**Kick-off memo: driverless wash-rack carrier**

We run hospital sterile services departments under contract, and we build and maintain our own equipment. Staff still push loaded racks between packing tables and washer-disinfectors. We need an AGV with its own five-level wash rack. It must load the washer and fetch the rack back.

**Load and duty**
- Ten mesh trays, 440 × 250 × 42 mm; 60 kg on top of the empty rack.
- 0.9 m/s forwards, twelve hours between charges.
- Level floors with sills to 5 mm.

**Size**
- At most 900 mm wide, 1,200 mm long and 1,600 mm high with the rack on board.
- It must turn round in a 1.6 m aisle.
- Under 200 kg with the empty rack and trays.

**What it meets**
- Tables and washers carry the rack on two rows of rollers, 549 mm apart between inner faces, 800 to 880 mm above the floor.
- A rack may arrive 10 mm off centre. When delivered, its near end must lie at least 70 mm beyond the vehicle's front, so that the washer door can close.
- The chamber takes 650 × 760 × 650 mm (width, length, height).
- A sprung nozzle feeds the rack at 0.5 bar, 255 mm left of centre, at mid-length, 44 mm below the running plane. Washing reaches 95 °C.
- Our charging dock gives 29 V and 40 A through contacts 105 mm above the floor.

**Surroundings**
Staff share the corridors, so ISO 3691-4 applies. Wet racks drip: a litre must stay off the floor until it can be drained. The vehicle is wiped down daily.

**Making and service**
We will build 60 a year. This is a middle-priced product: cost matters, but a stopped washer costs us more. We are a sheet-metal and welding shop with a small machine shop. There is no money for moulds or press tools. One technician must be able to change the battery, lifting no more than 25 kg.

# The design

## What the vehicle has to move

I estimate 170 kg with the empty rack, so 230 kg loaded.

- **Driving:** 0.5 m/s² and 2% rolling drag take 230 × 0.5 + 45 = 160 N.
- **Lifting:** deck 55, carriage 2, ram 3, rack 23 and load 60 kg make 143 kg, or 1,400 N.
- **Transfer:** the loaded rack weighs 83 kg. At 5% roller drag it needs 41 N.

## Turning, reaching and matching heights

| Choice | Taken | What loses, and why |
|---|---|---|
| Steering | Two driven wheels near mid-length. Far corner: √(390² + 578²) = 697 mm, a 1.39 m circle | A steered wheel in front and a fixed axle 305 mm further back: √(390² + 883²) = 965 mm, a 1.93 m circle |
| Transfer | A carriage that grips the rack twice | Driven rollers: the last stands 98 mm behind the front, so the rack stops short. A telescopic arm needs a second driven slide beyond the front |
| Height | One lifting column | A fixed deck can't serve 800 to 880 mm. Four corner screws must be kept in step |

## Keeping the drive wheels on the floor

Each 200 mm wheel sits on a milled arm that pivots 150 mm behind the axle. A spring 225 mm from the pivot presses with about 316 N. That gives 316 × 225/150 = 474 N at the wheel, plus some 60 N of its own weight: 535 N. Four casters carry the rest.

The motors give 17 N m, or 340 N for both wheels, against 160 N needed. Peak torque gives 600 N. Starting over a 5 mm sill takes an estimated 500 N and a grip near 0.6, so a wet floor needs a run-up. A standing start there stays open: casters, tyres and spring load have to be reworked for it.

If one wheel carries half the loaded vehicle (1,128 N), its outer 6304 bearing sees 1,128 × 65.5/23 = 3.2 kN, below its static rating of about 7.8 kN. A sideways scrub at full grip, 680 N at the tyre, raises that to (1,128 × 65.5 + 680 × 100)/23 = 6.2 kN, still below the rating, and is to be tested. The smaller 6004 would see 5.5 kN against 5 kN. A 5 mm boss on the 40 mm arm sets the bearings further apart; without it the 6304 would see 7.9 kN. The 20 mm axle then bends at (1,128 × 42.5 + 680 × 100)/785 = 148 MPa, below the 305 MPa yield of normalised C45. But it turns under that load, and its collar's corners are drawn sharp: they need radii, and the fatigue strength has to be worked out with them.

A dowel and a diamond pin locate each pivot fork, so the wheels keep their toe when a unit is changed.

## A deck that rises 100 mm

The column gives 2,000 N against 1,400 N and holds by its self-locking screw. The roller tops travel from 794 to 894 mm. As the rack's runners reach the front, its centre lies 219 mm ahead of the column: 814 × 0.219 = 178 N m. It grows until the table's first roller takes weight: 100 mm further on it is 260 N m. The column's supplier must confirm that moment.

Four 20 mm posts take sideways knocks. Their acetal bushes float 1 mm each way, so that the posts don't bind against the column. A shroud and a sleeve cover the column and still overlap by 6 mm at full height.

## Putting 1.1 m of movement into a 1.06 m deck

The carriage travels 830 mm on two 16 mm rods, pulled by two T5 belts. Its pushers move the rack 402 mm. It then backs 299 mm with its see-saw catch level, raises the front fork round the rack's end bar and pushes on. The rack's near end finishes 81 mm beyond the front. The same forks pull it back.

The gearmotor gives 4 N m on a 25.5 mm pulley radius: 157 N, rated down to 150 N, against 41 N. The catch's jaws bear up to 28.5 mm above its shaft. That is 4.3 N m at the rated 150 N, against 5 N m. At the 280 N peak it is 8.0 N m, the catch motor's own peak, with nothing to spare, so the deck board must limit the transfer's pull to less while a fork grips.

Flared guides take a rack up to 14 mm aside. During travel a 12 mm pin blocks the rack: braking at 1.5 m/s² puts 125 N on it, about 20 MPa.

## Water in the right places

The pan falls 2.5° to its middle. At 7 mm depth it holds 7²/tan 2.5° × 1,056 mm = 1.2 litres, and a level switch reports. A valve drains it through a pipe that rises and falls inside a stand pipe as the deck moves. The transfer motor sits dry outside the pan.

In the rack, four spray arms serve five levels because each sprays up and down. The 18 mm inlet has 254 mm², twice the 127 mm² of all 72 jets.

## Pieces, materials and processes

At 60 a year, nearly everything made to drawing comes from sheet, bar, block or tube.

| Pieces | Material | Process | What it asks of the shape |
|---|---|---|---|
| Floor plate, adapter plate, walls | Aluminium 5052 | Laser, bend, tap | 8 mm floor, thick enough for threads; a third of steel's weight |
| Swing arms, pivot forks | Aluminium 6061 | Mill | Bores open to a face |
| Wheel axles | Steel C45 | Turn, mill keyways | Collar between two 20 mm seats |
| Skirt, shoulder covers, lid | Stainless 304 | Laser, bend | One sheet thickness, 1.5 mm |
| Deck frame | Stainless 304 | Saw, laser, TIG | Vents in closed tubes |
| Drip pan | Stainless 316 | Laser, bend, TIG | Straight bends, end seams closed by the deck faces |
| Rollers, home stops, entry guides | Acetal | Turn, mill | Solid blocks and discs |
| Rack frame and shelves | Stainless 316 | Laser, bend, saw, weld | Few rod sizes |
| Spray tubes | Stainless 316 | Saw, drill | Straight tube, plugged ends |

Motors, column, battery, casters, belts, bearings, scanners, trays and all controls except the deck's circuit board are bought.

## People, power and cables

Safety scanners (PL d) look forwards and backwards. Travel toward the panel end is held to 0.3 m/s. Five stop buttons and a pressure-sensitive front pad cut the drives. The belts lie open in the deck, so the transfer runs only when docked. Hands can still reach in at a table, so the pulleys need covers, and this need is missed: at both ends of the stroke the belt clamps stop 3 mm from the pulleys' flanges, just where the belts run in, and leave a guard no room. Shorter clamps or a shorter stroke have to be worked out first, then the guard. At full travel the carriage stops 26 mm from the front face, above the 25 mm finger gap of ISO 13854. But the rubber buffers begin only 1 mm further on, and an overrun that squeezes them breaks that limit: thicker buffers and a shorter stroke are needed.

The battery holds 25.6 × 90 = 2,304 Wh. Eight cells of about 200 × 130 × 37 mm lie side by side in its 212 × 320 × 172 mm, with some 40 mm above them for electronics and handle. The bay's walls stand 226 mm apart, and their flanges end 2 mm short of the spring bridges. Five leads hang in loops inside the shroud for the lift, and an energy chain feeds the carriage. Split glands let leads pass with their plugs on.

## Building and servicing it

Chassis, drive units, casters and controls come first, then scanners, battery and skirt. The deck is welded, and its pan's end seams are closed before the shelves cover them. It is fitted out, lowered onto the base and screwed from below. The rack goes on last.

The battery draws out through the panel-end door. With the side skirt off, a wheel pulls off its axle inside its housing.

## Check against the brief

| Target | Verdict |
|---|---|
| Ten trays, 60 kg | Not met: the drives and wheel bearings are sized for it, but the column's moment is open until its supplier confirms 260 N m |
| 0.9 m/s | Met: 1.05 m/s |
| Twelve hours | To be tested: 2,304 Wh/150 W = 15.4 h when new, and 12.3 h at 80% capacity, where a 72 Ah pack would last 9.8 h. The pack must be changed when it no longer lasts twelve: at 78%, if the guessed 150 W is right |
| 5 mm sills | To be tested; wet floors need a run-up, so a standing start on them is not met |
| 900 × 1,200 × 1,600 mm | Met: 780 × 1,088 × 1,426 mm, raised |
| 1.6 m aisle | Met: 1.39 m |
| Under 200 kg | Met by estimate: 170 kg, or 176 kg with the trays; to be weighed |
| Roller rows 549 mm apart, 800 to 880 mm high | Met: 544 mm over the runners' legs; 794 to 894 mm |
| 10 mm off centre | Met: 14 mm |
| 70 mm beyond the front | Met: 81 mm |
| Chamber, 650 × 760 × 650 mm | Met: rack 580 × 684 × 576 mm |
| Nozzle position | Met: inlet 255 mm left, at mid-length, 794 − 750 = 44 mm below the running plane |
| 95 °C | To be tested, above all the acetal spray hubs and plugs; if they fail, they must be PEEK, like the arms' bushes |
| Charging dock, 29 V and 40 A | Met: contacts at 105 mm, 60 A fuse, 29/8 = 3.6 V a cell |
| One litre of drips | Met: 1.2 litres before the switch reports |
| ISO 3691-4 | Not met, and to be tested. The low scanner has blind strips beside the flanks, and the side scanners are not safety-rated: PL d scanners that see these strips and stop the drives must replace them. Their places, their fields beside a deck that rises, and their inputs on the safety controller have to be worked out. The pulleys lack covers |
| Daily wiping | To be tested: belts, chain and rollers lie open in the deck |
| Battery under 25 kg | To be weighed: some 24 kg, reckoned from 19 kg for 72 Ah: 19 × 90/72 |
| 60 a year, no moulds or press tools | Tools met: our pieces are cut, bent, machined, wound or welded. The shop hours for 60 have to be worked out |
| Middle price | Not costed: bought units and shop hours must be priced |

The model that follows doesn't yet have the pulley covers, the PL d side scanners, the thicker buffers with their shorter stroke, or the radii on the axles' collars. All must be in it before release.

design.py (build123d, millimetres) builds the pieces and their assembly, and ends with product, the parts list, where each made piece names the folder of its shop programs. Its other words: bodies: what moves as one, the first standing still; joins: how the copies of a body hold; joints: a tree, each at 0 in the pose drawn; stops: copies that meet at the end of a range; couples: gears, screws, belts and cables; rolls: how it runs on the floor; springs: their two ends; cables: drawn only; order: each copy with the way it comes from, and how far; show: about six seconds of the product at work; along: threaded on before the wire is fixed; carries: the load of its use; yearly: how many are made in a year; spec: the ratings, loads, sizes and flows of such a product; drives: what moves each axis; tools: tool points with their payload. Part 1 of 5:

FILE: design.py
"""Wash-rack transport AGV: a differential-drive base, a lifting deck with a belt-driven pusher, and a five-level wash rack."""

from collections import defaultdict
from contextlib import contextmanager
from functools import cache
from math import atan2, ceil, cos, degrees, dist, pi, radians, sin, tan

from build123d import *


SIDES = (-1, 1)
UP, DOWN, LEFT, RIGHT, NEAR, FAR = (0, 0, 1), (0, 0, -1), (-1, 0, 0), (1, 0, 0), (0, -1, 0), (0, 1, 0)
SKIN = 1.5  # skirt, lid, pan and shoulder covers

# Skirt and lid
SKIRT_X, SKIRT_Y, SKIRT_Z, LID_TOP = 316, 450, 55, 370
FACET_X, CHAMFER, SKIRT_BEND = 172, 40, 12
CORNER_Y = SKIRT_Y - (SKIRT_X - FACET_X) * tan(radians(CHAMFER))
LID_Z = LID_TOP - SKIN
SKIRT_EDGE_X, SKIRT_FLANGE = 166, 32
SLOT_Z, SLOT_H, DOOR_SLOT, CORNER_SLOT = 94, 18, 280, 156
DOOR_SLOT_STEP = (180, 2)
SIDE_SLOT, SIDE_SLOT_Y = 230, -195  # the low scanner looks along both flanks through these
DOOR_BAFFLE, DOOR_BAFFLE_X, CORNER_BAFFLE, BAFFLE_LEG = (102, 50), 91, (164, 36), 16
HATCH_W, HATCH_H, HATCH_U, HATCH_Z = 112, 42, 5, 304
HATCH_MAGNETS, HATCH_TILT_U = [(-46, -11), (-46, 11)], -10  # a 12 N push on its free end tips the hatch off them
LANYARD_U, LANYARD_V = -24, -26  # studs of the hatch's lanyard
LID_SCREW_X, LID_SCREW_YS, NEAR_SCREWS, FAR_SCREW_Y = 297, (-190, 10, 210), [(-48, -425), (0, -440), (48, -425)], 432
LID_SHIM_Y, LID_GAP, SEAL_GRIP, SEAL_SQUEEZE = -432, 3, 5, 0.5  # an edge seal closes the gap between lid and shroud
NOSE_Y, SCAN_GAP = 185, (175, 205)  # the safety scanner's slot round the transfer end
BRACKET_LEG, BRACKET_HOLE, BRACKET_W, BRACKET_T = 30, 20, 24, 3
SIDE_BRACKET_YS, NOSE_BRACKET_Y, NOSE_BRACKET_X = (-260, 130), 260, 120

# Battery door
DOOR_X, DOOR_TOP = 164, 366
LATCH_W, LATCH_H, LATCH_Z, LATCH_DROP, LATCH_PEG = 36, 78, 315, 21, 45
HINGE_X, HINGE_Y, LUG_T = -156, -440, 3  # concealed hinge
KEEPER_Y, PAWL_T, PAWL_REACH = -433, 4, 51

# Chassis
FLOOR_Z, FLOOR_T, ADAPTER_T, PLATE_X, PLATE_NEAR_Y, PLATE_NOTCH = 160, 8, 6, 308, -446, (198, -424)
FLOOR_TOP, ADAPTER_TOP = FLOOR_Z + FLOOR_T, LID_Z - SKIN
ADAPTER_Z = ADAPTER_TOP - ADAPTER_T
WALL_X, WALL_Y, WALL_L, WALL_T, WALL_FLANGE, WALL_NUT = 113, -55, 690, 3, 22, 13  # the flanges end short of the spring bridges
WALL_NUT_YS = (-325, -160, 0, 160, 325)
BATTERY, BATTERY_Y, BATTERY_EAR_Z, BATTERY_HANDLE = (212, 320, 172), -405, 260, (130, 38, 8)
# Control units on the floor plate: centre, size, half pitch of their screws
CONTROLS = {
    "Drive controller": ((0, 200), (170, 130, 45), (65, 50)),
    "Navigation computer": ((-236, -185), (126, 130, 55), (45, 45)),
    "Safety controller": ((240, 145), (90, 70, 100), (30, 20)),
    "Voltage converter": ((-240, 145), (90, 70, 36), (30, 20)),
    "Drive contactor": ((240, -220), (70, 50, 62), (25, 12)),
    "Deck contactor": ((192, -360), (60, 40, 55), (22, 12)),
    "Fuse block": ((240, -150), (90, 56, 34), (30, 15)),
    "Charge relay": ((268, -283), (56, 40, 45), (20, -12)),
    "Main relay": ((178, -255), (40, 50, 45), (12, 17)),
}
# Their keyed sockets: face, and place on it from its middle (on a side: along it, and above the foot)
PLUG_SOCKET = (12, 8)
SOCKETS = {
    "Drive controller": {"plus": (UP, 60, 0), "minus": (UP, 70, -18), "brake release": (UP, 45, -35), "torque off": (UP, 74, -35), "speed": (UP, 74, -53), "computer": (UP, -50, -15),
                         "left": (DOWN, -17, 0), "right": (DOWN, 17, 0)},
    "Navigation computer": {"antenna": (UP, -54, 55), "tape": (UP, -36, 55), "supply": (UP, -18, 55), "drives": (UP, 0, 55), "safety": (UP, 18, 55), "bus": (UP, 36, 55),
                            "main scan": (UP, 0, -55), "display": (UP, 36, -55), "low scan": (NEAR, -19, 32), "rear scan": (NEAR, 52, 42)},
    "Safety controller": {"safety": (UP, -18, -20), "charging": (UP, 9, -22), "low scan": (UP, 9, -4), "supply": (NEAR, -17, 68), "coil": (NEAR, 9, 88), "main scan": (FAR, 0, 82),
                          "torque off": (LEFT, 20, 72), "speed": (LEFT, 2, 72), "computer": (LEFT, -17, 88), "deck coil": (UP, 26, -22),
                          "left lamp": (UP, -36, -8), "right lamp": (UP, -36, -25), "nose lamp": (FAR, -34, 64), "sounder": (FAR, -17, 64)},
    "Voltage converter": {"in": (UP, 30, 5), "out": (UP, -14, -22)},
    "Drive contactor": {"in": (UP, 0, -2), "out": (UP, 0, -18), "deck": (UP, -17, 15), "deck out": (UP, -25, -15), "coil": (UP, 9, 15)},
    "Deck contactor": {"supply": (UP, -20, 10), "in": (UP, -2, 10), "coil": (UP, 20, -10)},
    "Fuse block": {"plus": (LEFT, -10, 22), "minus": (LEFT, 12, 22), "main relay": (UP, -34, -18), "deck": (UP, -17, -18), "contactor": (UP, 0, -18), "charge plus": (UP, 34, -18),
                   "safety": (UP, -17, 18), "drives": (UP, 0, 18), "converter": (UP, 17, 18), "charge minus": (UP, 34, 18)},
    "Charge relay": {"in": (UP, 18, -10), "out": (UP, 6, 10), "pilot": (UP, -19, -10), "charging": (UP, -19, 10)},
    "Main relay": {"fuses": (UP, 9, 14), "buttons": (UP, -9, 14), "brake release": (UP, 0, -12)},
}

# Drive wheels, suspension and casters
WHEEL_D, WHEEL_W, WHEEL_X, AXLE_D = 200, 50, 210, 20
AXLE_Z = WHEEL_D / 2
ARM_X, ARM_T, ARM_HALF, ARM_HUB, ARM_TAIL, ARM_NOSE = 134, 40, 16, 45, 228, 94
ARM_BOSS, HUB_T = 86, 45  # a boss on the arm sets the axle's bearings further apart
ARM_MID = ARM_X + ARM_T / 2
PIVOT_Y, PIVOT_D, BUSH_D, BUSH_L, BUSH_FLANGE, SWING = -150, 12, 16, 16, 1.8, 3.8
PIVOT_DROP = 45  # the pivot lies low, so that thrust takes little load off the wheel
PIVOT_Z = AXLE_Z - PIVOT_DROP
FORK_W, FORK_SLOT, FORK_L, FORK_WEB, FORK_DROP, FORK_SCREW = 64, 44, 40, 20, 18, 11
PIN_LOCK_X = (FORK_W + FORK_SLOT) / 4
DOWEL_D, DOWEL_L, DOWEL_HOLE, FORK_DOWEL, COLUMN_DOWEL = 6, 16, 10, 24, 55  # dowels set the toe of the wheels and clock the lift
DIAMOND_HEAD, DIAMOND_SHANK, DIAMOND_SEAT = (5.99, 7), (4.01, 6), 4  # DIN 6321 C: head 6 g6, shank 4 n6 in an H7 seat
BEARING_D, BEARING_W, BEARING_SEAT, BEARING_LIP = 52, 15, 41, 45  # 6304; depth of their bore, and the opening in its shoulder
GEARBOX, GEARBOX_L, GEARBOX_SCREW, GEARBOX_SPIGOT, DRIVE_RATIO = 84, 90, 24, 3, 30
AXLE_X0, AXLE_X1, KEY_XS, KEY_L, KEY_W, KEYWAY = 44, 233, (88, 210), 32, 6, 3.5  # DIN 6885 keys
# 535 N on each drive wheel: loaded, it starts over a 5 mm sill on a dry floor; empty, no caster lifts in a stop of 1.5 m/s2
SPRING_Y, SPRING_D, SPRING_WIRE, SPRING_L, SPRING_FREE, SPRING_COILS = 75, 28, 4, 100, 126, 15.5
SPRING_SLOT = (36, 50)  # the spring leans in this slot of the floor plate as the arm swings
SEAT_T, HAT_T, HAT_W, HAT_HALF, HAT_SCREW = 4, 3, 34, 32, 48
SPRING_Z = AXLE_Z + ARM_HALF + SEAT_T
BUFFER_D, BUFFER_H, BUFFER_REACHES = 25, 40, (-60, 75)  # from the pivot: the rear buffer ends the droop, the front one the bump
CASTER_X, CASTER_YS, CASTER_D, CASTER_W, CASTER_H, CASTER_TRAIL = 195, (-305, 340), 75, 41, 100, 28  # for level floors and sills to 5 mm
HOUSING_X, HOUSING = WHEEL_X + WHEEL_W / 2, (2 * WHEEL_W + 10, 188, 48)  # with room to draw a wheel off its axle
HOUSING_HOLES, HOUSING_FOOT, HOUSING_FEET = [(-66, 0), (66, -60), (66, 60)], 18, (28, 148)

# Scanners and charging
MAIN_SCAN_Y, MAIN_SCAN_Z, CRADLE_EAR, CRADLE_SCREW = 370, 140, (78, 25), 35
LOW_SCAN_Y, LOW_SCAN, LOW_SCAN_SCREW = -403, 80, (28, 16)  # hung upside down, it scans along the middle of the slots
REAR_SCAN_Y, REAR_SCAN_D, REAR_SCAN_H, REAR_SCAN_SCREW = -360, 76, 30, 20
GUARD_W, GUARD_H, GUARD_BACK, GUARD_T, GUARD_EARS, GUARD_EAR_Z = 62, 115, 42, 3, (72, 20), 38
TAPE_Y, TAPE_Z, TAPE_SCREW = 275, 60, 40
CHARGE_Z, CHARGE_XS, CHARGE_SCREW, CHARGE_T, CHARGE_STUD = 105, (-40, 0, 40), 72, 12, 31  # minus, pilot and plus
LUG_EYE_T, LUG_RISE, LUG_L = 1.5, 15, 14
# On each stud, with their heights: the lug is squeezed between two nuts, so that no plastic carries its contact pressure
STUD_STACK = {"Washer M8": 1.6, "Thin nut M8": 4, "Cable lug": LUG_EYE_T, "Spring washer M8": 2, "Nut M8": 6.8}
ANTENNA_Y = 372
LAMP_D, LAMP_Z, SOUNDER_D, SOUNDER_Z, SIGNAL_STEM = 70, 315, 44, 245, (16, 14)  # a lamp on each flank, lamp and sounder on the nose

# Lift
LIFT = 100
POST_X, POST_Y, POST_D, POST_Z, SOCKET_D, SOCKET_Z, SOCKET_BORE = 214, 345, 20, 250, 30, 490, 45
POST_BUSH_D, POST_BUSH_TOP = 26, 400
POST_BUSH_FLANGE, POST_BUSH_FLOAT = 34, 2
COLUMN_Y, COLUMN, COLUMN_TOP, COLUMN_FOOT, COLUMN_HEAD = 25, (150, 180), 480, (30, 75), (55, 102)
SHROUD_X, SHROUD_L, SHROUD_TOP, SHROUD_T, SHROUD_SCREW, SLEEVE_GAP = 222, 240, 596, 1, (150, 225), 7
SHROUD_FOOT, SHROUD_SIDE_SCREW = 25, (207, 12)

# Deck shell
DECK_X, DECK_Y0, DECK_Y1, FACE_T = 390, -490, 570, 2
DECK_IN = (DECK_Y0 + FACE_T, DECK_Y1 - FACE_T)
CHANNEL_X, SHOULDER_IN, SHOULDER_OUT, LIP_Z, SILL = 302, 759, 772, 744, 5
WING_Z, WING_R, APRON_X, APRON_TOP, APRON_Z = 606, 22, 206, 588, 491
SHOULDER_SLOPE = degrees(atan2(SHOULDER_OUT - SHOULDER_IN, DECK_X - CHANNEL_X))
FRAME_Z, TUBE, TUBE_WALL, CROSS_TUBE_Y, HEAD_T, RIB_YS, RIB_T = 600, 40, 1.5, 55, 8, (-280, 295), 3
RIB_HOLE, RIB_HOLE_D = (270, 634), 24
BELLY_X, BELLY_NUT_X, COVER_KNEE_X, COVER_EDGE_X = 275, 262, 300, 248
CLIPS = {"supply": (215, -200), "bus": (-200, 15), "safety": (222, 15), "display": (-200, -200), "buttons": (169, -200)}  # fixed ends of the lift's cable loops
CLIP_Z, CLIP_EAR, CLIP_T = ADAPTER_Z - 4.5, 11, 3
BELLY_WINDOW, BELLY_WINDOW_Y = (220, 380), -24  # reaches the column's head and the drain valve
TRUNKS = {"supply": (170, -65), "bus": (-135, 30), "safety": (130, -130), "display": (-130, -170), "buttons": (155, -170)}  # glands that carry the hanging cables
COVER_SCREW_YS, COVER_LIP_Z = (-350, 40, 430), 749  # each cover hooks over the pan's wall and sheds its water inside
PAN_Z, PAN_FALL, PAN_TOP, DRAIN_Y, SEAL_SEAT = 646, 2.5, 756, -152, (16, 1.15)
PAN_IN, PAN_X = CHANNEL_X + SKIN, CHANNEL_X + 2 * SKIN
BOSS_H, STRAINER_D, STRAINER_SEAT, VALVE_H, VALVE_SOCKET = 16, 20, 3, 50, 10
LEVEL_Y, LEVEL_TRIP = -250, 7  # the level switch stands in the pan's valley, outside the swing of the valve's coil, and reports 1.2 litres
LEVEL_ACCESS_D = 30  # it is screwed in through this hole in the belly plate
PAN_BOSSES = [(0, DRAIN_Y), (0, LEVEL_Y)]
# The valve's down pipe rises and falls inside a stand pipe on the floor plate, without touching it
DOWN_PIPE_D, DOWN_PIPE_BEND, DOWN_PIPE_ZS = 10, 30, (PAN_Z - BOSS_H - VALVE_H + VALVE_SOCKET, 520, 443, 270)
STAND_PIPE_D, STAND_PIPE_Y, STAND_PIPE_ZS, STAND_FLANGE_T, STAND_SCREW = 16, -75, (50, 400), 3, 20
NOSE_NOTCH, NOSE_NOTCH_Z = 45, 699  # the level catch enters it with a finger's room on every side
PAD_T, PAD_LEAD = 8, (372, 650)  # the safety pad covers the transfer face

# Controls on the deck
PANEL_Z, PANEL, PANEL_BODY, DISPLAY, DISPLAY_AT = 537, (161, 81), (150, 70, 40), (72, 59), (0, -3)
PANEL_STOP_AT, PANEL_KEY_AT, PANEL_CLAMP_SCREW = (-53, 22), (52, -26), 55
DISPLAY_FRAME, PANEL_SWITCH, PANEL_CLAMP_DEEP = (76, 61), 17, PANEL_BODY[2] - FACE_T + SKIN
PANEL_BUTTONS, BUTTON_CAP_D = {"On button": (52, 25), "Off button": (52, 0), "Brake button": (-53, -22)}, 12
BUTTON_X, KEY_SWITCH_Z, RESET_Z = -365, 693, 662
STOP_BUTTON_X, STOP_BUTTON_YS = 344, (-465, 335)
DOCK_X, DOCK_Z, READER_Z, SIDE_SCAN_X, SIDE_SCAN_Y, SIDE_SCAN_SCREW = -352, 722, 668, 334, 440, 20
BOX, BOX_Y, BOX_Z, BOX_WALL, BOX_SCREW = (240, 94, 42), 30, 683, 3, (70, 14)
BOARD, BOARD_T, BOARD_LIFT, BOARD_HOLES, BOARD_RESTS = (204, 70), 1.6, 10, (97, 30), (28, 21)
GLAND_YS, GLAND_Z, GLAND_D, GLAND_THREAD = (-335, 200, 440), 690, 16, 14
# Plugs of the deck board: place along it (toward the panel end), edge (1 top, -1 bottom)
PLUGS = {
    "valve": (78, -1), "supply": (56, -1), "lift": (28, -1), "bus": (0, -1), "transfer": (-32, -1), "stop": (-68, -1),
    "home": (82, 1), "rack": (66, 1), "right scan": (50, 1), "left scan": (34, 1), "reader": (16, 1), "level": (-2, 1), "exit": (-18, 1), "end": (-34, 1), "catch": (-58, 1), "dock": (-82, 1),
}
PLUG_ROW, PLUG_HIGH = 31.5, 17  # where a lead meets its plug: from the board's middle, above the box's back

# Rollers and transfer drive
RUN_Z, ROLLER_D, ROLLER_W, ROLLER_X, ROLLER_CONE = 794, 44, 16.5, 274.5, 4
ROLLER_Z = RUN_Z - ROLLER_D / 2
ROLLER_YS = [-405 + 177 * k for k in range(6)]
RAIL_T, RAIL_Z, RAIL_H, RAIL_LUG, RAIL_SCREW_Z, RAIL_PAD = 10, 720, 32, 13, 738, (60, 26, 2)  # water runs down behind the rail, between its pads
RAIL_TOP, RAIL_X = RAIL_Z + RAIL_H, PAN_IN - RAIL_PAD[2] - RAIL_T
RAIL_BLOCK_H, RAIL_BLOCK_SCREW, HOME_STOP_X, HOME_STOP_Y, HOME_STOP_L = 20, 14, 270.5, -458, 45
ENTRY_Y, ENTRY_L, ENTRY_FLARE = 539, 60, 12  # takes a rack that comes 14 mm aside
SHELF_TOP, SHELF_T, SHELF_W = 669, 5, 66
SHAFT_YS, SHAFT_Z, SHAFT_D, SHAFT_X, DRIVE_SHAFT_X = (-425, 535), 698, 12, 141, PAN_X + 48
BELT_X, BELT_W, BELT_T, PULLEY_TEETH, BELT_PITCH, PULLEY_D, PULLEY_SCREW_X = 130, 16, 1.2, 32, 5, 50.1, 115  # T5
BELT_TOP, BELT_L = SHAFT_Z + PULLEY_D / 2 + BELT_T, 2 * (SHAFT_YS[1] - SHAFT_YS[0]) + PULLEY_TEETH * BELT_PITCH
ROD_X, ROD_Z, ROD_D, ROD_SEAT = 85, 721, 16, 40
BLOCK, BLOCK_SCREW, FLANGED_D, FLANGED_SEAT = (44, 56, 63), (15, 21), 24, 23.98  # F6901 seat
TRAVEL, SLIDER, SLIDER_Y, SLIDER_SCREW, CLAMP, CLAMP_SCREW = 830, (34, 64, 35), -360, (12, 22), (36, 80), (13, 25)
CARRIAGE_Z, CARRIAGE_T, CARRIAGE_X, CARRIAGE_NOTCH, CARRIAGE_EDGE = 742, 3, 164, -347, -326
FINGER_GAP = 26  # left between the carriage and the transfer face at full travel (ISO 13854: 25)
CARRIAGE_FRONT = DECK_IN[1] - FINGER_GAP - TRAVEL
TAB_X, TAB_Z = -168, 694  # carries the gland of the catch's cable
CHAIN_X, CHAIN, CHAIN_BEND, CHAIN_YS = -222, (16, 15), 28, (-372, 45)  # energy chain: its moving and its fixed mouth
CHAIN_END, CHAIN_TONGUE, CHAIN_SCREWS = 46, (26, 3), (27, 39)
CHAIN_PITCH, CHAIN_SPARE = 20, 2  # links to spare at the ends of the stroke
CHAIN_LINKS = ceil((max(CHAIN_YS[1] - CHAIN_YS[0], CHAIN_YS[0] + TRAVEL - CHAIN_YS[1]) + pi * CHAIN_BEND) / CHAIN_PITCH) + CHAIN_SPARE
TROUGH, TROUGH_T, TROUGH_YS = (28, 16), 2, (-412, 512)
TROUGH_TOP = SHELF_TOP + TROUGH_T
TROUGH_LEAD_X = CHAIN_X - 9  # the catch lead drops along the trough's wall, clear of its own loop on the carriage
PUSHER_Y, PUSHER_X, PUSHER_NOTCH, PUSHER_TOP = -455, 137, 46, 760  # at home a finger has 30 mm between pusher and sill
CATCH_PIN_D, CATCH_PIN_L = 9, 35
CATCH_Z, CATCH_T, CATCH_SHAFT, CROSS_PIN = 725, 8, 10, (4, 20)
# Rear and front fork: the tilt from level that raises it, its middle from the pivot when raised, its underside when lowered
CATCH_TILT, CATCH_REACH, CATCH_DIP = {-1: 7, 1: 6}, {-1: 132, 1: 158}, {-1: -14, 1: -19.5}
CATCH_LEVEL, CATCH_SWING = CATCH_TILT[-1], sum(CATCH_TILT.values())
CATCH_GAP, CATCH_FLOOR, CATCH_JAW, CATCH_RISE = 23, 24, 28.5, 32  # a raised fork's width, and the heights of its floor, jaws and pins
CATCH_FORK, CATCH_FORK_SCREW, CATCH_MOTOR_SCREWS = (36, 30, 36), (11, 10), ((-40, 13), (-40, -15))
TRANSFER_BOX, TRANSFER_SCREW = 52, 18
SENSOR_XS, SENSOR_BACK, SENSOR_Z, SENSOR_FOOT_XS, SENSOR_WEB_X = (-155, -185), 7, 714, (-230, -250), -204  # the chain's loop passes beside the web
SENSOR_YS = [y - SENSOR_BACK for y in SHAFT_YS]
GUIDE_Z, GUIDE_D, GUIDE_L, GUIDE_ROOM, WIPER_D, WIPER_H = 598, 28, 137, 70, 18, 3.5
ACTUATOR_D, ACTUATOR_L, ACTUATOR_ROD, ACTUATOR_STUD = 32, 125, 35, 9  # its rod as run out
STOP_X, STOP_Y, STOP_D, STOP_TOP, STOP_LIFT = POST_X - (TUBE + GUIDE_D) / 2, 244, 12, 767, 20  # its guide lies against a frame tube

# Wash rack
RACK_Y, RACK_HALF, RACK_X, RACK_Z, RACK_TOP = -100, 326, 265, 750, 1326
HOOP_D, HOOP_BEND, BAR_T, BAR_H, RUNNER_T, RUNNER_X = 8, 16, 4, 34, 3, 290
RACK_IN = RACK_X + HOOP_D / 2
BAR_Y = RACK_Y - RACK_HALF - HOOP_D / 2 - BAR_T / 2
BAR_HOLE_Z, RACK_BUFFER_X, BAR_SCREW_XS = 16, 255, (-181, 0, 181)
LEVELS = [846 + 106 * k for k in range(5)]
GRID_X, GRID_HALF, GRID_D, GRID_BEND, GRID_ROD_Y, WIRE_D, WIRE_PITCH, WIRES = 8, 248, 6, 12, 110, 3, 25, 19
BEARER_W, BEARER_H, BEARER_T, RISER, UPRIGHT = 27, 12, 2, (25, 40), (8, 30)
INLET, INLET_X, INLET_D, INLET_SEAT = (34, 52, 8), -255, 18, 25  # the washer's sprung nozzle rises into its cone
KNOB_D, KNOB_ZS = 20, (851, 1175)
SHELF_STOP = (GRID_HALF - 1.5, RACK_HALF + 2)  # pins at a shelf's corners
TRAY, TRAY_Y, MESH, MESH_WIRE = (440, 250, 42), 140, 6, 1
SPRAY_X, SPRAY_L, SPRAY_DROP, PIPE_D, PIPE_DROP, HUB_D, HUB_H, HUB_DROP = 12, 440, 18, 12, 36, 25, 24, 50
NOZZLE_XS, NOZZLE_D, DRIVE_JET_X, PORT_D = (-195, -140, -85, -35, 55, 110, 165, 200), 1.5, 182, 9
HUB_SOCKET, PLUG_PIN = 7, 5  # how far the pipe's socket runs past the hub's axis; pin from the tube's end
SPRAY_BUSH_D, SPRAY_BUSH_FLANGE, SPRAY_END_PLAY = 5.5, 0.75, 0.3  # the arm turns on plastic above and below

CATCH_Y = BAR_Y + BAR_T / 2 + 0.5 + CATCH_REACH[-1] - CATCH_GAP / 2  # the rack lies where the inner jaw has drawn it
CLEAR = {3: 3.4, 4: 4.5, 5: 5.5, 6: 6.6, 8: 9, 12: 13.5}
PITCH = {3: 0.5, 4: 0.7, 5: 0.8, 6: 1, 8: 1.25, 12: 1.75}
CLINCH_HOLE = {4: 5.4, 5: 6.4}
CUT = Mode.SUBTRACT


# Features. Outlines and spots lie across the axis named: (y, z) for x, (x, z) for y, (x, y) for z.
def across(axis, at):
    return {"x": Plane.YZ.offset(at), "y": Plane.XZ.offset(-at), "z": Plane.XY.offset(at)}[axis]


def pull(sketch, axis, span, mode=Mode.ADD):
    """Extrudes a sketch along an axis, or along a plane's normal, over a span."""
    plane = axis.offset(span[0]) if isinstance(axis, Plane) else across(axis, span[0])
    way = axis.z_dir if isinstance(axis, Plane) else Vector(*(float(axis == k) for k in "xyz"))
    extrude(plane * sketch, amount=span[1] - span[0], dir=way, mode=mode)


def grid(u, v, centre=(0, 0)):
    return [(centre[0] + i * u, centre[1] + j * v) for i in SIDES for j in SIDES]


def pair(u, v=0):
    return [(-u, v), (u, v)]


def both(half):
    """A closed outline from its right half."""
    return [*half, *((-u, *rest) for u, *rest in reversed(half) if u)]


def rounded(points, radii):
    """Draws a line through the points into the open BuildLine, with a radius at each corner."""
    points = [Vector(*p[:2]) for p in points]
    here = points[0]
    for before, corner, after, radius in zip(points, points[1:], points[2:], radii):
        a, b = (before - corner).normalized(), (after - corner).normalized()
        reach = radius / tan(radians(a.get_angle(b)) / 2)
        if (corner + a * reach - here).length > 1e-6:
            Line(here, corner + a * reach)
        here = corner + b * reach
        if radius:
            TangentArc(corner + a * reach, here, tangent=-a)
    if (points[-1] - here).length > 1e-6:
        Line(here, points[-1])


def outline(points):
    """A face from corners (u, v) or (u, v, radius)."""
    start = [(a + b) / 2 for a, b in zip(points[0][:2], points[-1][:2])]
    with BuildSketch(mode=Mode.PRIVATE) as sketch:
        with BuildLine() as line:
            rounded([start, *points, start], [p[2] if len(p) > 2 else 0 for p in points])
        make_face(line.edges())
    return sketch.sketch


def prism(axis, points, span, mode=Mode.ADD):
    pull(outline(points), axis, span, mode)


def pads(axis, spots, size, radius, span, mode=Mode.ADD):
    with BuildSketch(mode=Mode.PRIVATE) as sketch:
        with Locations(*spots):
            RectangleRounded(*size, radius) if radius else Rectangle(*size)
    pull(sketch.sketch, axis, span, mode)


def block(xs, ys, zs, mode=Mode.ADD):
    pads("z", [(sum(xs) / 2, sum(ys) / 2)], (abs(xs[1] - xs[0]), abs(ys[1] - ys[0])), 0, zs, mode)


def rounds(axis, spots, d, span, mode=Mode.ADD):
    with BuildSketch(mode=Mode.PRIVATE) as sketch:
        with Locations(*spots):
            Circle(d / 2)
    pull(sketch.sketch, axis, span, mode)


def holes(axis, spots, d, span):
    rounds(axis, spots, d, span, CUT)


def hexagon(flats, span, mode=Mode.ADD):
    with BuildSketch(mode=Mode.PRIVATE) as sketch:
        RegularPolygon(flats / 2, 6, major_radius=False)
    pull(sketch.sketch, "z", span, mode)


def turned(profile, place=Location(), mode=Mode.ADD):
    """Revolves (diameter, z) corners about the z axis of a place."""
    half = Plane.XZ * outline([(d / 2, *rest) for d, *rest in profile])
    revolve(place * half, Axis(place.position, Plane(place).z_dir), mode=mode)


def tapped(place, d, depth, pitch=None):
    """A blind thread into the face at a place, with the tap drill's run-on and point."""
    pitch = pitch or PITCH[d]
    core, bottom = d - pitch, depth + 3 * pitch
    turned([(0, 0), (d, 0), (d, -depth), (core, -depth), (core, -bottom), (0, -bottom - 0.18 * core)], place, CUT)


def drilled(place, d, depth):
    """A blind hole into the face at a place, with the drill's point."""
    turned([(0, 0), (d, 0), (d, -depth), (0, -depth - 0.3 * d)], place, CUT)


def lead_in(place, d, size=0.5):
    turned([(0, 0), (d + 2 * size, 0), (0, -d / 2 - size)], place, CUT)


def fold(axis, points, t, span, radii=None):
    """Bent sheet: the points run along one face, the metal lies t to their left, radii are inside radii."""
    points = [Vector(*p) for p in points]
    ways = [(b - a).normalized() for a, b in zip(points, points[1:])]
    lefts = [Vector(-w.Y, w.X) for w in ways]
    mitres = [lefts[0], *((a + b) / (1 + a.dot(b)) for a, b in zip(lefts, lefts[1:])), lefts[-1]]
    backs = [p + m * t for p, m in zip(points, mitres)]
    outer = [a.cross(b).Z * t > 0 for a, b in zip(ways, ways[1:])]
    radii = radii or [abs(t)] * len(outer)
    face = [0, *(r + abs(t) * o for r, o in zip(radii, outer)), 0]
    back = [0, *(r + abs(t) * (not o) for r, o in zip(radii, outer)), 0]
    prism(axis, [*((p.X, p.Y, r) for p, r in zip(points, face)), *((p.X, p.Y, r) for p, r in zip(backs[::-1], back[::-1]))], span)


def at(x, y, z, way=UP, side=None):
    """A place whose z axis points one way, and its x axis to a side."""
    return Location(Plane((x, y, z), x_dir=side or (FAR if way[0] else RIGHT), z_dir=way))


def chamfer_face(s):
    """The outer face of the skirt's left or right chamfer at the panel end; v is the height above the floor."""
    a = radians(CHAMFER)
    return Plane((s * (FACET_X + SKIRT_X) / 2, -(SKIRT_Y + CORNER_Y) / 2, 0), x_dir=(cos(a), s * sin(a), 0), z_dir=(s * sin(a), -cos(a), 0))


def slope_face(s, a, b, x, y, way):
    """The face of a shoulder cover between the section's corners a and b, at x and y, looking up or down."""
    rise = (b[1] - a[1]) / (b[0] - a[0])
    return Plane((s * x, y, a[1] + (x - a[0]) * rise), x_dir=FAR, z_dir=(-s * rise * way, 0, way))


def shoulder_top(s, y):
    return slope_face(s, (CHANNEL_X, SHOULDER_IN), (DECK_X, SHOULDER_OUT), STOP_BUTTON_X, y, 1)


def wing_underside(s):
    return slope_face(s, (COVER_KNEE_X, FRAME_Z), (DECK_X, WING_Z), SIDE_SCAN_X, SIDE_SCAN_Y, -1)


def pan_under(x):
    return PAN_Z - SKIN + abs(x) * tan(radians(PAN_FALL))


# Hole patterns that two pieces share
WALL_SCREWS = [(s * (WALL_X + WALL_NUT), WALL_Y + y) for s in SIDES for y in WALL_NUT_YS]
LID_SCREWS = [(s * LID_SCREW_X, y) for s in SIDES for y in LID_SCREW_YS] + [*NEAR_SCREWS, (0, FAR_SCREW_Y)]
SKIRT_IN = (SKIRT_X - SKIN, SKIRT_Y - SKIN)
BRACKETS = [((s * SKIRT_IN[0], y), (s, 0, 0)) for s in SIDES for y in (*SIDE_BRACKET_YS, NOSE_BRACKET_Y)] + [((s * NOSE_BRACKET_X, SKIRT_IN[1]), FAR) for s in SIDES]
BRACKET_SCREWS = [(x - w[0] * BRACKET_HOLE, y - w[1] * BRACKET_HOLE) for (x, y), w in BRACKETS]
CONTROL_SCREWS = [(x + s * u, y + s * v) for (x, y), _, (u, v) in CONTROLS.values() for s in SIDES]
FORK_SCREWS = grid(ARM_MID, FORK_SCREW, (0, PIVOT_Y))
FORK_DOWELS, COLUMN_DOWELS = [(s * ARM_MID + k * FORK_DOWEL, PIVOT_Y) for s in SIDES for k in SIDES], [(s * COLUMN_DOWEL, COLUMN_Y) for s in SIDES]
HOUSING_SCREWS = [(s * (HOUSING_X + x), y) for s in SIDES for x, y in HOUSING_HOLES]
STAND_SCREWS = [(s * STAND_SCREW, STAND_PIPE_Y) for s in SIDES]
BUFFERS = [(s * ARM_MID, PIVOT_Y + y) for s in SIDES for y in BUFFER_REACHES]
HAT_SCREWS = grid(ARM_MID, HAT_SCREW, (0, SPRING_Y))
CASTERS, POSTS = [(s * CASTER_X, y) for s in SIDES for y in CASTER_YS], grid(POST_X, POST_Y)
CRADLE_SCREWS = grid(*CRADLE_EAR, (0, MAIN_SCAN_Y))
LOW_SCAN_SCREWS = grid(*LOW_SCAN_SCREW, (0, LOW_SCAN_Y))
TAPE_SCREWS = [(s * TAPE_SCREW, TAPE_Y + 18) for s in SIDES]
SHROUD_SCREWS = grid(*SHROUD_SCREW, (0, COLUMN_Y)) + grid(*SHROUD_SIDE_SCREW, (0, COLUMN_Y))
BLOCK_SCREWS = [(s * ROD_X + k * BLOCK_SCREW[0], k * BLOCK_SCREW[1]) for s in SIDES for k in SIDES]
SLIDER_SCREWS = [p for s in SIDES for p in grid(*SLIDER_SCREW, (s * ROD_X, SLIDER_Y))]
CLAMP_SCREWS = [p for s in SIDES for p in grid(*CLAMP_SCREW, (s * BELT_X, SLIDER_Y))]
CATCH_SCREWS = grid(*CATCH_FORK_SCREW, (0, CATCH_Y)) + [(x, CATCH_Y + y) for x, y in CATCH_MOTOR_SCREWS]
MOVING_END_SCREWS, FIXED_END_SCREWS = ([(CHAIN_X, mouth + y) for y in CHAIN_SCREWS] for mouth in CHAIN_YS)
RAIL_BLOCK_SCREW_YS = [y + k * RAIL_BLOCK_SCREW for y in (HOME_STOP_Y, ENTRY_Y) for k in SIDES]
TRANSFER_SCREWS = grid(TRANSFER_SCREW, TRANSFER_SCREW, (SHAFT_YS[1], SHAFT_Z))
CLIP_SCREWS = [(x + CLIP_EAR, y) for x, y in CLIPS.values()]
BOX_SCREWS = [(BOX_Y + s * BOX_SCREW[0], BOX_Z + BOX_SCREW[1]) for s in SIDES]
CABLE_SLOT, SCAN_SLOT, PANEL_CABLE_Y = (278, 196), (255, -340), -465


# Chassis
def chassis_outline(far_y):
    """Notched for the door's edge; it lies close behind the skirt's chamfers and backs them against a knock."""
    x, y = PLATE_NOTCH
    corner = y + (PLATE_X - x) * tan(radians(CHAMFER))
    return both([(-HINGE_X + 6, PLATE_NEAR_Y, 6), (-HINGE_X + 6, y, 4), (x, y, 3), (PLATE_X, corner, 10), (PLATE_X, 322, 10), (FACET_X - 4, far_y, 10)])


@cache
def make_floor_plate():
    through = (0, FLOOR_T)
    with BuildPart() as plate:
        prism("z", chassis_outline(440), through)
        pads("z", [(s * HOUSING_X, 0) for s in SIDES], HOUSING[:2], 6, through, CUT)
        pads("z", [(0, MAIN_SCAN_Y)], (106, 106), 6, through, CUT)
        pads("z", [(0, -320), (0, -180)], (160, 110), 15, through, CUT)
        pads("z", [(0, 200)], (96, 96), 15, through, CUT)
        pads("z", [(s * x, y) for s in SIDES for x, y in (CABLE_SLOT, SCAN_SLOT)], (30, 24), 10, through, CUT)
        pads("z", [(s * ARM_MID, SPRING_Y) for s in SIDES], SPRING_SLOT, 17, through, CUT)
        holes("z", [(0, STAND_PIPE_Y)], STAND_PIPE_D + 1, through)
        holes("z", CASTERS, CLEAR[12], through)
        holes("z", FORK_SCREWS + grid(*COLUMN_FOOT, (0, COLUMN_Y)), CLEAR[8], through)
        holes("z", WALL_SCREWS, CLEAR[5], through)
        holes("z", CONTROL_SCREWS + LOW_SCAN_SCREWS, CLEAR[4], through)
        holes("z", BUFFERS + HAT_SCREWS, 6, through)
        holes("z", BRACKET_SCREWS + CRADLE_SCREWS + TAPE_SCREWS, 5, through)
        holes("z", HOUSING_SCREWS + STAND_SCREWS, 4, through)
        holes("z", (FORK_DOWELS + COLUMN_DOWELS)[::2], DOWEL_D, through)
        holes("z", (FORK_DOWELS + COLUMN_DOWELS)[1::2], DIAMOND_SEAT, through)
        holes("z", [(HINGE_X, HINGE_Y)], 6, through)
    return plate.part


@cache
def make_chassis_wall():
    high = ADAPTER_Z - FLOOR_TOP
    with BuildPart() as wall:
        fold("y", [(WALL_FLANGE, high), (0, high), (0, 0), (WALL_FLANGE, 0)], WALL_T, (-WALL_L / 2, WALL_L / 2))
        pads("x", [(y, high / 2) for y in (-205, 0, 205)], (160, 130), 20, (0, WALL_T), CUT)
        holes("z", [(WALL_NUT, y) for y in WALL_NUT_YS], CLINCH_HOLE[5], (0, high))
        ear = BATTERY_Y + BRACKET_T + BRACKET_HOLE - WALL_Y
        holes("x", [(s * ear, BATTERY_EAR_Z - FLOOR_TOP) for s in SIDES], CLINCH_HOLE[5], (0, WALL_T))
    return wall.part


@cache
def make_adapter_plate():
    through = (0, ADAPTER_T)
    with BuildPart() as plate:
        prism("z", chassis_outline(442), through)
        block((-40, 40), (-SKIRT_IN[1], PLATE_NEAR_Y), through)  # the door shuts against this tab
        pads("z", [(0, KEEPER_Y + 7)], (84, 14), 3, through, CUT)
        pads("z", [(0, COLUMN_Y)], (COLUMN[0] + 30, COLUMN[1] + 50), 10, through, CUT)
        pads("z", [(0, -260)], (190, 280), 20, through, CUT)
        pads("z", [(0, 285)], (190, 240), 20, through, CUT)
        pads("z", [(s * 212, -92) for s in SIDES], (136, 184), 15, through, CUT)
        pads("z", [(s * 212, 132) for s in SIDES], (136, 164), 15, through, CUT)
        pads("z", [(s * 212, y) for s in SIDES for y in (-266, 288)], (120, 52), 15, through, CUT)
        holes("z", POSTS, POST_BUSH_D + POST_BUSH_FLOAT, through)
        holes("z", LID_SCREWS + SHROUD_SCREWS + CLIP_SCREWS, 4, through)
        holes("z", [(HINGE_X, HINGE_Y)], 6, through)
        with Locations(*[(x, y, ADAPTER_T) for x, y in WALL_SCREWS]):
            CounterSinkHole(CLEAR[5] / 2, 5.6, ADAPTER_T, 90)
    return plate.part


@cache
def make_angle_bracket():
    with BuildPart() as bracket:
        fold("y", [(0, -BRACKET_LEG), (0, 0), (-BRACKET_LEG, 0)], BRACKET_T, (-BRACKET_W / 2, BRACKET_W / 2))
        holes("x", [(0, -BRACKET_HOLE)], CLINCH_HOLE[5], (-BRACKET_T, 0))
        holes("z", [(-BRACKET_HOLE, 0)], CLEAR[5], (-BRACKET_T, 0))
    return bracket.part


@cache
def make_wheel_housing():
    """A folded box over the wheel's opening: it keeps the tyre's spray off the electrics."""
    x, y, high, bend = HOUSING[0] / 2, HOUSING[1] / 2, HOUSING[2], 2 * SKIN
    with BuildPart() as housing:
        fold("y", both([(-x, 0), (-x, high)]), SKIN, (bend - y, y - bend))
        fold("x", both([(-y, 0), (-y, high)]), SKIN, (bend - x, x - bend))
        for s in SIDES:  # below the bends the walls run on and close the corners
            block((s * x, s * (x + SKIN)), (-y, y), (0, high - bend))
            block((0.3 - x, x - 0.3), (s * y, s * (y + SKIN)), (0, high - bend))
        for s, wide in zip(SIDES, HOUSING_FEET):
            block((s * x, s * (x + SKIN)), (-wide / 2 - 2, wide / 2 + 2), (0, 5), CUT)
            fold("y", [(s * x, 5), (s * x, 0), (s * (x + HOUSING_FOOT), 0)], s * SKIN, (-wide / 2, wide / 2))
        holes("z", HOUSING_HOLES, CLEAR[4], (0, SKIN))
    return housing.part


@cache
def make_scanner_cradle():
    deep, t = FLOOR_Z - MAIN_SCAN_Z, 3
    with BuildPart() as cradle:
        fold("y", [(-90, deep), (-57, deep), (-57, 0), (57, 0), (57, deep), (90, deep)], -t, (-38, 38))
        holes("z", grid(*CRADLE_EAR), CLEAR[5], (deep - t, deep))
        holes("z", [(s * CRADLE_SCREW, 0) for s in SIDES], CLEAR[5], (-t, 0))
    return cradle.part


@cache
def make_tape_bracket():
    high, t = FLOOR_Z - TAPE_Z, 3
    with BuildPart() as bracket:
        fold("x", [(-32, t), (-t, t), (-t, high), (28, high)], -t, (-52, 52))
        holes("z", [(x, y - TAPE_Y) for x, y in TAPE_SCREWS], CLEAR[5], (high - t, high))
        holes("z", [(s * TAPE_SCREW, -20) for s in SIDES], CLEAR[4], (0, t))
        pads("y", [(0, high / 2)], (64, 50), 10, (-t, 0), CUT)
    return bracket.part


@cache
def make_contact_block():
    with BuildPart() as insulator:
        pads("z", [(0, 0)], (2 * CHARGE_SCREW + 20, 44), 5, (0, CHARGE_T))
        holes("z", [(x, 0) for x in CHARGE_XS], 8.2, (0, CHARGE_T))
        holes("z", [(s * CHARGE_SCREW, 0) for s in SIDES], 5, (0, CHARGE_T))
    return insulator.part


@cache
def make_charging_contact():
    with BuildPart() as contact:
        turned([(0, 8), (22, 8), (24, 7), (24, 0), (8, 0), (8, 1 - CHARGE_STUD), (6, -CHARGE_STUD), (0, -CHARGE_STUD)])
    return contact.part


# Drive units
def swing_arm(s):
    """The left or right arm; the lug that carries the pivot hangs below it."""
    through, pivot = (0, ARM_T), (PIVOT_Y, -s * PIVOT_DROP)
    with BuildPart() as arm:
        with BuildSketch() as plan:
            Circle(ARM_HUB)
            with Locations(((ARM_NOSE - ARM_TAIL) / 2, 0)):
                RectangleRounded(ARM_NOSE + ARM_TAIL, 2 * ARM_HALF, 3)
            with Locations((PIVOT_Y, -s * (PIVOT_DROP + ARM_HALF / 2) / 2)):
                SlotCenterToCenter(PIVOT_DROP - ARM_HALF / 2, 2 * ARM_HALF, rotation=90)
            fillet([v for v in plan.vertices() if PIVOT_Y - 2 * ARM_HALF < v.X < ARM_HUB and abs(abs(v.Y) - ARM_HALF) < 0.01], 10)
        extrude(amount=ARM_T)
        rounds("z", [(0, 0)], ARM_BOSS, (ARM_T, HUB_T))
        holes("z", [(0, 0)], BEARING_D, (0, BEARING_SEAT))
        holes("z", [(0, 0)], BEARING_LIP, (0, HUB_T))
        lead_in(at(0, 0, 0, DOWN), BEARING_D)
        holes("z", grid(GEARBOX_SCREW, GEARBOX_SCREW), CLEAR[6], (0, HUB_T))
        holes("z", [pivot], BUSH_D, through)
        lead_in(at(*pivot, 0, DOWN), BUSH_D)
        lead_in(at(*pivot, ARM_T), BUSH_D)
        holes("y", [(SPRING_Y, ARM_T / 2)], CLEAR[6], (-ARM_HALF, ARM_HALF))
    return arm.part


@cache
def make_left_swing_arm():
    return swing_arm(-1)


@cache
def make_right_swing_arm():
    return swing_arm(1)


@cache
def make_pivot_fork():
    top, w, slot = FLOOR_Z - PIVOT_Z, FORK_W / 2, FORK_SLOT / 2
    with BuildPart() as fork:
        prism("y", both([(w, top), (w, -FORK_DROP), (slot, -FORK_DROP), (slot, top - FORK_WEB, 9)]), (-FORK_L / 2, FORK_L / 2))
        holes("x", [(0, 0)], PIVOT_D, (-w, w))
        lead_in(at(w, 0, 0, RIGHT), PIVOT_D)
        holes("z", [(0, s * FORK_SCREW) for s in SIDES], 8, (top - FORK_WEB, top))
        holes("z", [(PIN_LOCK_X, 0)], 5, (-FORK_DROP, 0))
        for s in SIDES:
            drilled(at(s * FORK_DOWEL, 0, top), DOWEL_D, DOWEL_HOLE)
    return fork.part


@cache
def make_pivot_bush():
    bore, seat = PIVOT_D + 0.1, BUSH_D + 0.06
    with BuildPart() as bush:
        turned([(bore + 1, BUSH_FLANGE), (24, BUSH_FLANGE), (24, 0), (seat, 0), (seat, -BUSH_L + 0.5), (seat - 1, -BUSH_L), (bore, -BUSH_L), (bore, BUSH_FLANGE - 0.5)])
    return bush.part


@cache
def make_wheel_axle():
    long, collar = AXLE_X1 - AXLE_X0, (ARM_X + BEARING_SEAT - AXLE_X0, WHEEL_X - WHEEL_W / 2 - AXLE_X0)
    with BuildPart() as axle:
        turned([(0, 0), (AXLE_D - 2, 0), (AXLE_D, 1), (AXLE_D, collar[0]), (28, collar[0]), (28, collar[1]), (AXLE_D, collar[1]), (AXLE_D, long - 1), (AXLE_D - 2, long), (0, long)])
        tapped(at(0, 0, 0, DOWN), 8, 18)
        tapped(at(0, 0, long), 8, 18)
        with BuildSketch(Plane.YZ.offset(AXLE_D / 2)):
            with Locations(*[(0, x - AXLE_X0) for x in KEY_XS]):
                SlotOverall(KEY_L, KEY_W, rotation=90)
        extrude(amount=-KEYWAY, mode=CUT)
    return axle.part


def ring(bore, outside, high):
    with BuildPart() as part:
        turned([(bore, 0), (outside, 0), (outside, high), (bore, high)])
    return part.part


@cache
def make_inner_spacer():
    return ring(AXLE_D + 0.2, 28, BEARING_SEAT - 2 * BEARING_W - GEARBOX_SPIGOT)


@cache
def make_outer_spacer():
    return ring(BEARING_LIP, BEARING_D - 0.2, BEARING_SEAT - 2 * BEARING_W - GEARBOX_SPIGOT)


@cache
def make_end_washer():
    return ring(CLEAR[8], 28, 4)


@cache
def make_spring_seat():
    spigot = SPRING_D - 2 * SPRING_WIRE - 1
    with BuildPart() as seat:
        turned([(6, 0), (30, 0), (30, SEAT_T), (spigot, SEAT_T), (spigot, 13), (spigot - 2, 14), (6, 14)])
    return seat.part


@cache
def make_suspension_spring():
    return ring(SPRING_D - 2 * SPRING_WIRE, SPRING_D, SPRING_L)


HAT_H = SPRING_Z + SPRING_L + SEAT_T - FLOOR_TOP


@cache
def make_spring_bridge():
    foot = HAT_SCREW + 10
    with BuildPart() as bridge:
        fold("x", [(-foot, 0), (-HAT_HALF + HAT_T, 0), (-HAT_HALF + HAT_T, HAT_H), (HAT_HALF - HAT_T, HAT_H), (HAT_HALF - HAT_T, 0), (foot, 0)], HAT_T, (-HAT_W / 2, HAT_W / 2))
        holes("z", [(0, -HAT_SCREW), (0, 0), (0, HAT_SCREW)], CLEAR[6], (0, HAT_H + HAT_T))
    return bridge.part


@cache
def make_caster_post():
    high = FLOOR_Z - CASTER_H
    with BuildPart() as post:
        turned([(12, 0), (39, 0), (40, 0.5), (40, high - 0.5), (39, high), (12, high), (12, high - 22), (10.25, high - 22), (10.25, 22), (12, 22)])
    return post.part


# Skirt
def top_flange(axis, face, span):
    """Folds the top edge of a skirt wall inward, with a relief at each end."""
    inward = -1 if face > 0 else 1
    wall, relief = (face, face + inward * SKIN), (span[0] - 2, span[1] + 2)
    block(*((wall, relief) if axis == "y" else (relief, wall)), (LID_Z - 4, LID_Z), CUT)
    fold(axis, [(face, LID_Z - 4), (face, LID_Z), (face + inward * SKIRT_FLANGE, LID_Z)], -inward * SKIN, span)


def skirt_side(s):
    flank = (s * SKIRT_X, s * SKIRT_IN[0])
    with BuildPart() as side:
        plan = [(SKIRT_EDGE_X, -SKIRT_Y), (FACET_X, -SKIRT_Y), (SKIRT_X, -CORNER_Y), (SKIRT_X, NOSE_Y)]
        fold("z", [(s * x, y) for x, y in plan], s * SKIN, (SKIRT_Z, LID_Z), [SKIRT_BEND] * 2)
        top_flange("y", s * SKIRT_X, (-290, NOSE_Y - 20))
        holes("z", [(s * LID_SCREW_X, y) for y in LID_SCREW_YS[:2]], CLEAR[4], (ADAPTER_TOP, LID_Z))
        holes("x", [(y, FLOOR_Z - BRACKET_HOLE) for y in SIDE_BRACKET_YS], CLEAR[5], flank)
        pads(chamfer_face(s), [(0, SLOT_Z)], (CORNER_SLOT, SLOT_H), 1, (-SKIN, 0), CUT)
        pads("x", [(SIDE_SLOT_Y, SLOT_Z)], (SIDE_SLOT, SLOT_H), 1, flank, CUT)
        holes("x", [(0, LAMP_Z)], SIGNAL_STEM[0] + 0.2, flank)
        if s < 0:
            pads(chamfer_face(s), [(HATCH_U, HATCH_Z)], (HATCH_W + 3, HATCH_H + 3), 4.5, (-SKIN, 0), CUT)
    return side.part


@cache
def make_left_skirt():
    return skirt_side(-1)


@cache
def make_right_skirt():
    return skirt_side(1)


NOSE_PLAN = both([(SKIRT_X, NOSE_Y + 1), (SKIRT_X, CORNER_Y), (FACET_X, SKIRT_Y)])


@cache
def make_upper_nose():
    with BuildPart() as nose:
        fold("z", NOSE_PLAN, SKIN, (SCAN_GAP[1], LID_Z), [SKIRT_BEND] * 4)
        for s in SIDES:
            top_flange("y", s * SKIRT_X, (NOSE_Y + 10, 290))
        top_flange("x", SKIRT_Y, (-135, 135))
        holes("z", [(x, y) for x, y in LID_SCREWS if y > NOSE_Y], CLEAR[4], (ADAPTER_TOP, LID_Z))
        holes("y", [(0, LAMP_Z), (0, SOUNDER_Z)], SIGNAL_STEM[0] + 0.2, (SKIRT_IN[1], SKIRT_Y))
    return nose.part

@cache
def make_lower_nose():
    face = (SKIRT_IN[1], SKIRT_Y)
    with BuildPart() as nose:
        fold("z", NOSE_PLAN, SKIN, (SKIRT_Z, SCAN_GAP[0]), [SKIRT_BEND] * 4)
        holes("x", [(NOSE_BRACKET_Y, FLOOR_Z - BRACKET_HOLE)], CLEAR[5], (-SKIRT_X, SKIRT_X))
        holes("y", [(s * NOSE_BRACKET_X, FLOOR_Z - BRACKET_HOLE) for s in SIDES], CLEAR[5], face)
        holes("y", [(s * CHARGE_SCREW, CHARGE_Z) for s in SIDES], CLEAR[5], face)
        pads("y", [(0, CHARGE_Z)], (2 * CHARGE_XS[-1] + 34, 34), 12, face, CUT)
    return nose.part


@cache
def make_battery_door():
    with BuildPart() as door:
        pads("z", [(0, (SKIRT_Z + DOOR_TOP) / 2)], (2 * DOOR_X, DOOR_TOP - SKIRT_Z), 1.5, (-SKIN, 0))
        pads("z", [(0, SLOT_Z)], (DOOR_SLOT, SLOT_H), 1, (-SKIN, 0), CUT)
        pads("z", [(0, SLOT_Z + (DOOR_SLOT_STEP[1] - SLOT_H) / 2)], DOOR_SLOT_STEP, 0, (-SKIN, 0))
        holes("z", [(0, LATCH_Z)], 16.2, (-SKIN, 0))
        holes("z", [(0, LATCH_Z - LATCH_PEG)], 6.2, (-SKIN, 0))
    return door.part


@cache
def make_hinge_lug():
    back = -SKIRT_IN[1] - HINGE_Y
    with BuildPart() as lug:
        prism("z", [(-7, back), (30, back), (30, back + 5, 1), (7, 7, 5), (-7, 7, 6)], (0, LUG_T))
        holes("z", [(0, 0)], 6.3, (0, LUG_T))
    return lug.part


@cache
def make_latch_pawl():
    with BuildPart() as pawl:
        prism("z", both([(12, -12, 6), (10, PAWL_REACH, 5)]), (0, PAWL_T))
        pads("z", [(0, 0)], (7.2, 7.2), 0.5, (0, PAWL_T), CUT)
    return pawl.part


def slot_baffle(long, deep):
    """A matt black ledge behind the lower edge of an open scanner slot: it keeps splashes and the floor's glare off the beam."""
    with BuildPart() as baffle:
        fold("x", [(0, -BAFFLE_LEG), (0, 0), (deep, 0)], -SKIN, (-long / 2, long / 2))
    return baffle.part


@cache
def make_door_baffle():
    return slot_baffle(*DOOR_BAFFLE)


@cache
def make_corner_baffle():
    return slot_baffle(*CORNER_BAFFLE)


@cache
def make_service_hatch():
    with BuildPart() as hatch:
        pads("z", [(0, 0)], (HATCH_W, HATCH_H), 3, (-SKIN, 0))
    return hatch.part


@cache
def make_hatch_frame():
    with BuildPart() as frame:
        pads("z", [(0, 0)], (HATCH_W + 24, HATCH_H + 24), 4, (-SKIN, 0))
        pads("z", [(0, 0)], (72, 28), 4, (-SKIN, 0), CUT)
        block((HATCH_TILT_U, HATCH_W / 2 + 2), (-HATCH_H / 2 - 2, HATCH_H / 2 + 2), (-SKIN, 0), CUT)
        holes("z", HATCH_MAGNETS, 6.2, (-SKIN, 0))
    return frame.part


def round_shroud(gap, span, mode=Mode.ADD):
    pads("z", [(0, COLUMN_Y)], (2 * (SHROUD_X + gap), 2 * (SHROUD_L + gap)), SKIRT_BEND + SHROUD_T + gap, span, mode)


@cache
def make_skirt_lid():
    through, r = (0, SKIN), SKIRT_BEND + SKIN
    with BuildPart() as lid:
        prism("z", both([(FACET_X, -SKIRT_Y, r), (SKIRT_X, -CORNER_Y, r), (SKIRT_X, CORNER_Y, r), (FACET_X, SKIRT_Y, r)]), through)
        round_shroud(LID_GAP, through, CUT)
        holes("z", POSTS, POST_BUSH_D + POST_BUSH_FLOAT + 0.5, through)
        holes("z", LID_SCREWS + [(s * REAR_SCAN_SCREW, REAR_SCAN_Y) for s in SIDES], CLEAR[4], through)
        holes("z", [(0, REAR_SCAN_Y), (0, ANTENNA_Y)], 12.2, through)
    return lid.part


@cache
def make_lid_seal():
    legs = (-1.2, SKIN + 1.2)
    with BuildPart() as seal:
        round_shroud(LID_GAP + SEAL_GRIP, (legs[0], 0))
        round_shroud(LID_GAP, (0, SKIN))
        round_shroud(LID_GAP + SEAL_GRIP, (SKIN, legs[1]))
        round_shroud(-SEAL_SQUEEZE, legs, CUT)
    return seal.part


@cache
def make_lid_shim():
    with BuildPart() as shim:
        pads("z", [(0, LID_SHIM_Y)], (280, 28), 2, (0, SKIN))
        holes("z", NEAR_SCREWS, CLEAR[4], (0, SKIN))
    return shim.part


@cache
def make_scanner_guard():
    with BuildPart() as guard:
        fold("x", [(-20, 0), (GUARD_BACK, 0), (GUARD_BACK, GUARD_H)], GUARD_T, (-GUARD_W / 2, GUARD_W / 2))
        pads("y", [(0, GUARD_EAR_Z)], GUARD_EARS, 2, (GUARD_BACK - GUARD_T, GUARD_BACK))
        pads("y", [(s * 19, 68) for s in SIDES], (17, 74), 2, (GUARD_BACK - GUARD_T, GUARD_BACK), CUT)
        holes("z", [(s * REAR_SCAN_SCREW, 0) for s in SIDES], CLEAR[4], (0, GUARD_T))
        holes("z", [(0, 0)], 12.2, (0, GUARD_T))
    return guard.part


# Lift covers and guides
@cache
def make_shroud_half():
    wide, tab = SHROUD_X - 40, -2 * SHROUD_SIDE_SCREW[1]
    with BuildPart() as shroud:
        fold("z", both([(-SHROUD_X, -0.25), (-SHROUD_X, -SHROUD_L)]), SHROUD_T, (0, SHROUD_TOP - ADAPTER_TOP), [SKIRT_BEND] * 2)
        block((-wide - 1.5, wide + 1.5), (-SHROUD_L, -SHROUD_L + SHROUD_T), (0, 2.5), CUT)
        fold("x", [(-SHROUD_L, 2.5), (-SHROUD_L, 0), (SHROUD_FOOT - SHROUD_L, 0)], SHROUD_T, (-wide, wide))
        for s in SIDES:  # a foot at each free end holds the wall against the lid's seal
            block((s * SHROUD_X, s * (SHROUD_X - SHROUD_T)), (tab - 1.5, 0), (0, 2.5), CUT)
            fold("y", [(s * SHROUD_X, 2.5), (s * SHROUD_X, 0), (s * (SHROUD_X - SHROUD_FOOT), 0)], -s * SHROUD_T, (tab, -0.25))
        holes("z", [(s * x, -y) for s in SIDES for x, y in (SHROUD_SCREW, SHROUD_SIDE_SCREW)], CLEAR[4], (0, SHROUD_T))
    return shroud.part


@cache
def make_sleeve_half():
    x, y = SHROUD_X + SLEEVE_GAP, SHROUD_L + SLEEVE_GAP
    with BuildPart() as sleeve:
        fold("z", both([(-x, 0), (-x, -y)]), SHROUD_T, (0, FRAME_Z - SKIN - SOCKET_Z), [SKIRT_BEND] * 2)
    return sleeve.part


@cache
def make_post_bush():
    bore, top, flange = POST_D + 0.6, POST_BUSH_TOP - ADAPTER_TOP, SKIN - 0.2
    with BuildPart() as bush:
        turned([(bore, -ADAPTER_T), (POST_BUSH_D, -ADAPTER_T), (POST_BUSH_D, 0), (POST_BUSH_FLANGE, 0), (POST_BUSH_FLANGE, flange), (POST_BUSH_D, flange), (POST_BUSH_D, top), (bore + 2, top), (bore, top - 1)])
    return bush.part


@cache
def make_guide_post():
    long, d = SOCKET_Z + SOCKET_BORE - POST_Z, POST_D
    with BuildPart() as post:
        turned([(0, 0), (d - 4, 0), (d, 2), (d, long - 1), (d - 2, long), (0, long)])
    return post.part


@cache
def make_post_socket():
    long, bore = FRAME_Z - SOCKET_Z, POST_D + 0.1
    with BuildPart() as socket:
        turned([(bore + 1, 0), (SOCKET_D - 1, 0), (SOCKET_D, 0.5), (SOCKET_D, long), (0, long), (0, SOCKET_BORE), (bore, SOCKET_BORE), (bore, 0.5)])
        holes("x", [(0, SOCKET_BORE / 2)], 6, (0, SOCKET_D / 2))
    return socket.part


# Deck frame and shell
def box_tube(w, h, long):
    with BuildPart() as tube:
        pads("z", [(0, 0)], (w, h), 3, (-long / 2, long / 2))
        pads("z", [(0, 0)], (w - 2 * TUBE_WALL, h - 2 * TUBE_WALL), 3 - TUBE_WALL, (-long / 2, long / 2), CUT)
    return tube.part


def vented_tube(long):
    with BuildPart() as tube:
        add(box_tube(TUBE, TUBE, long))
        holes("x", [(0, 0)], 4, (0, TUBE / 2))  # vent for welding
    return tube.part


@cache
def make_frame_tube():
    return vented_tube(DECK_IN[1] - DECK_IN[0])
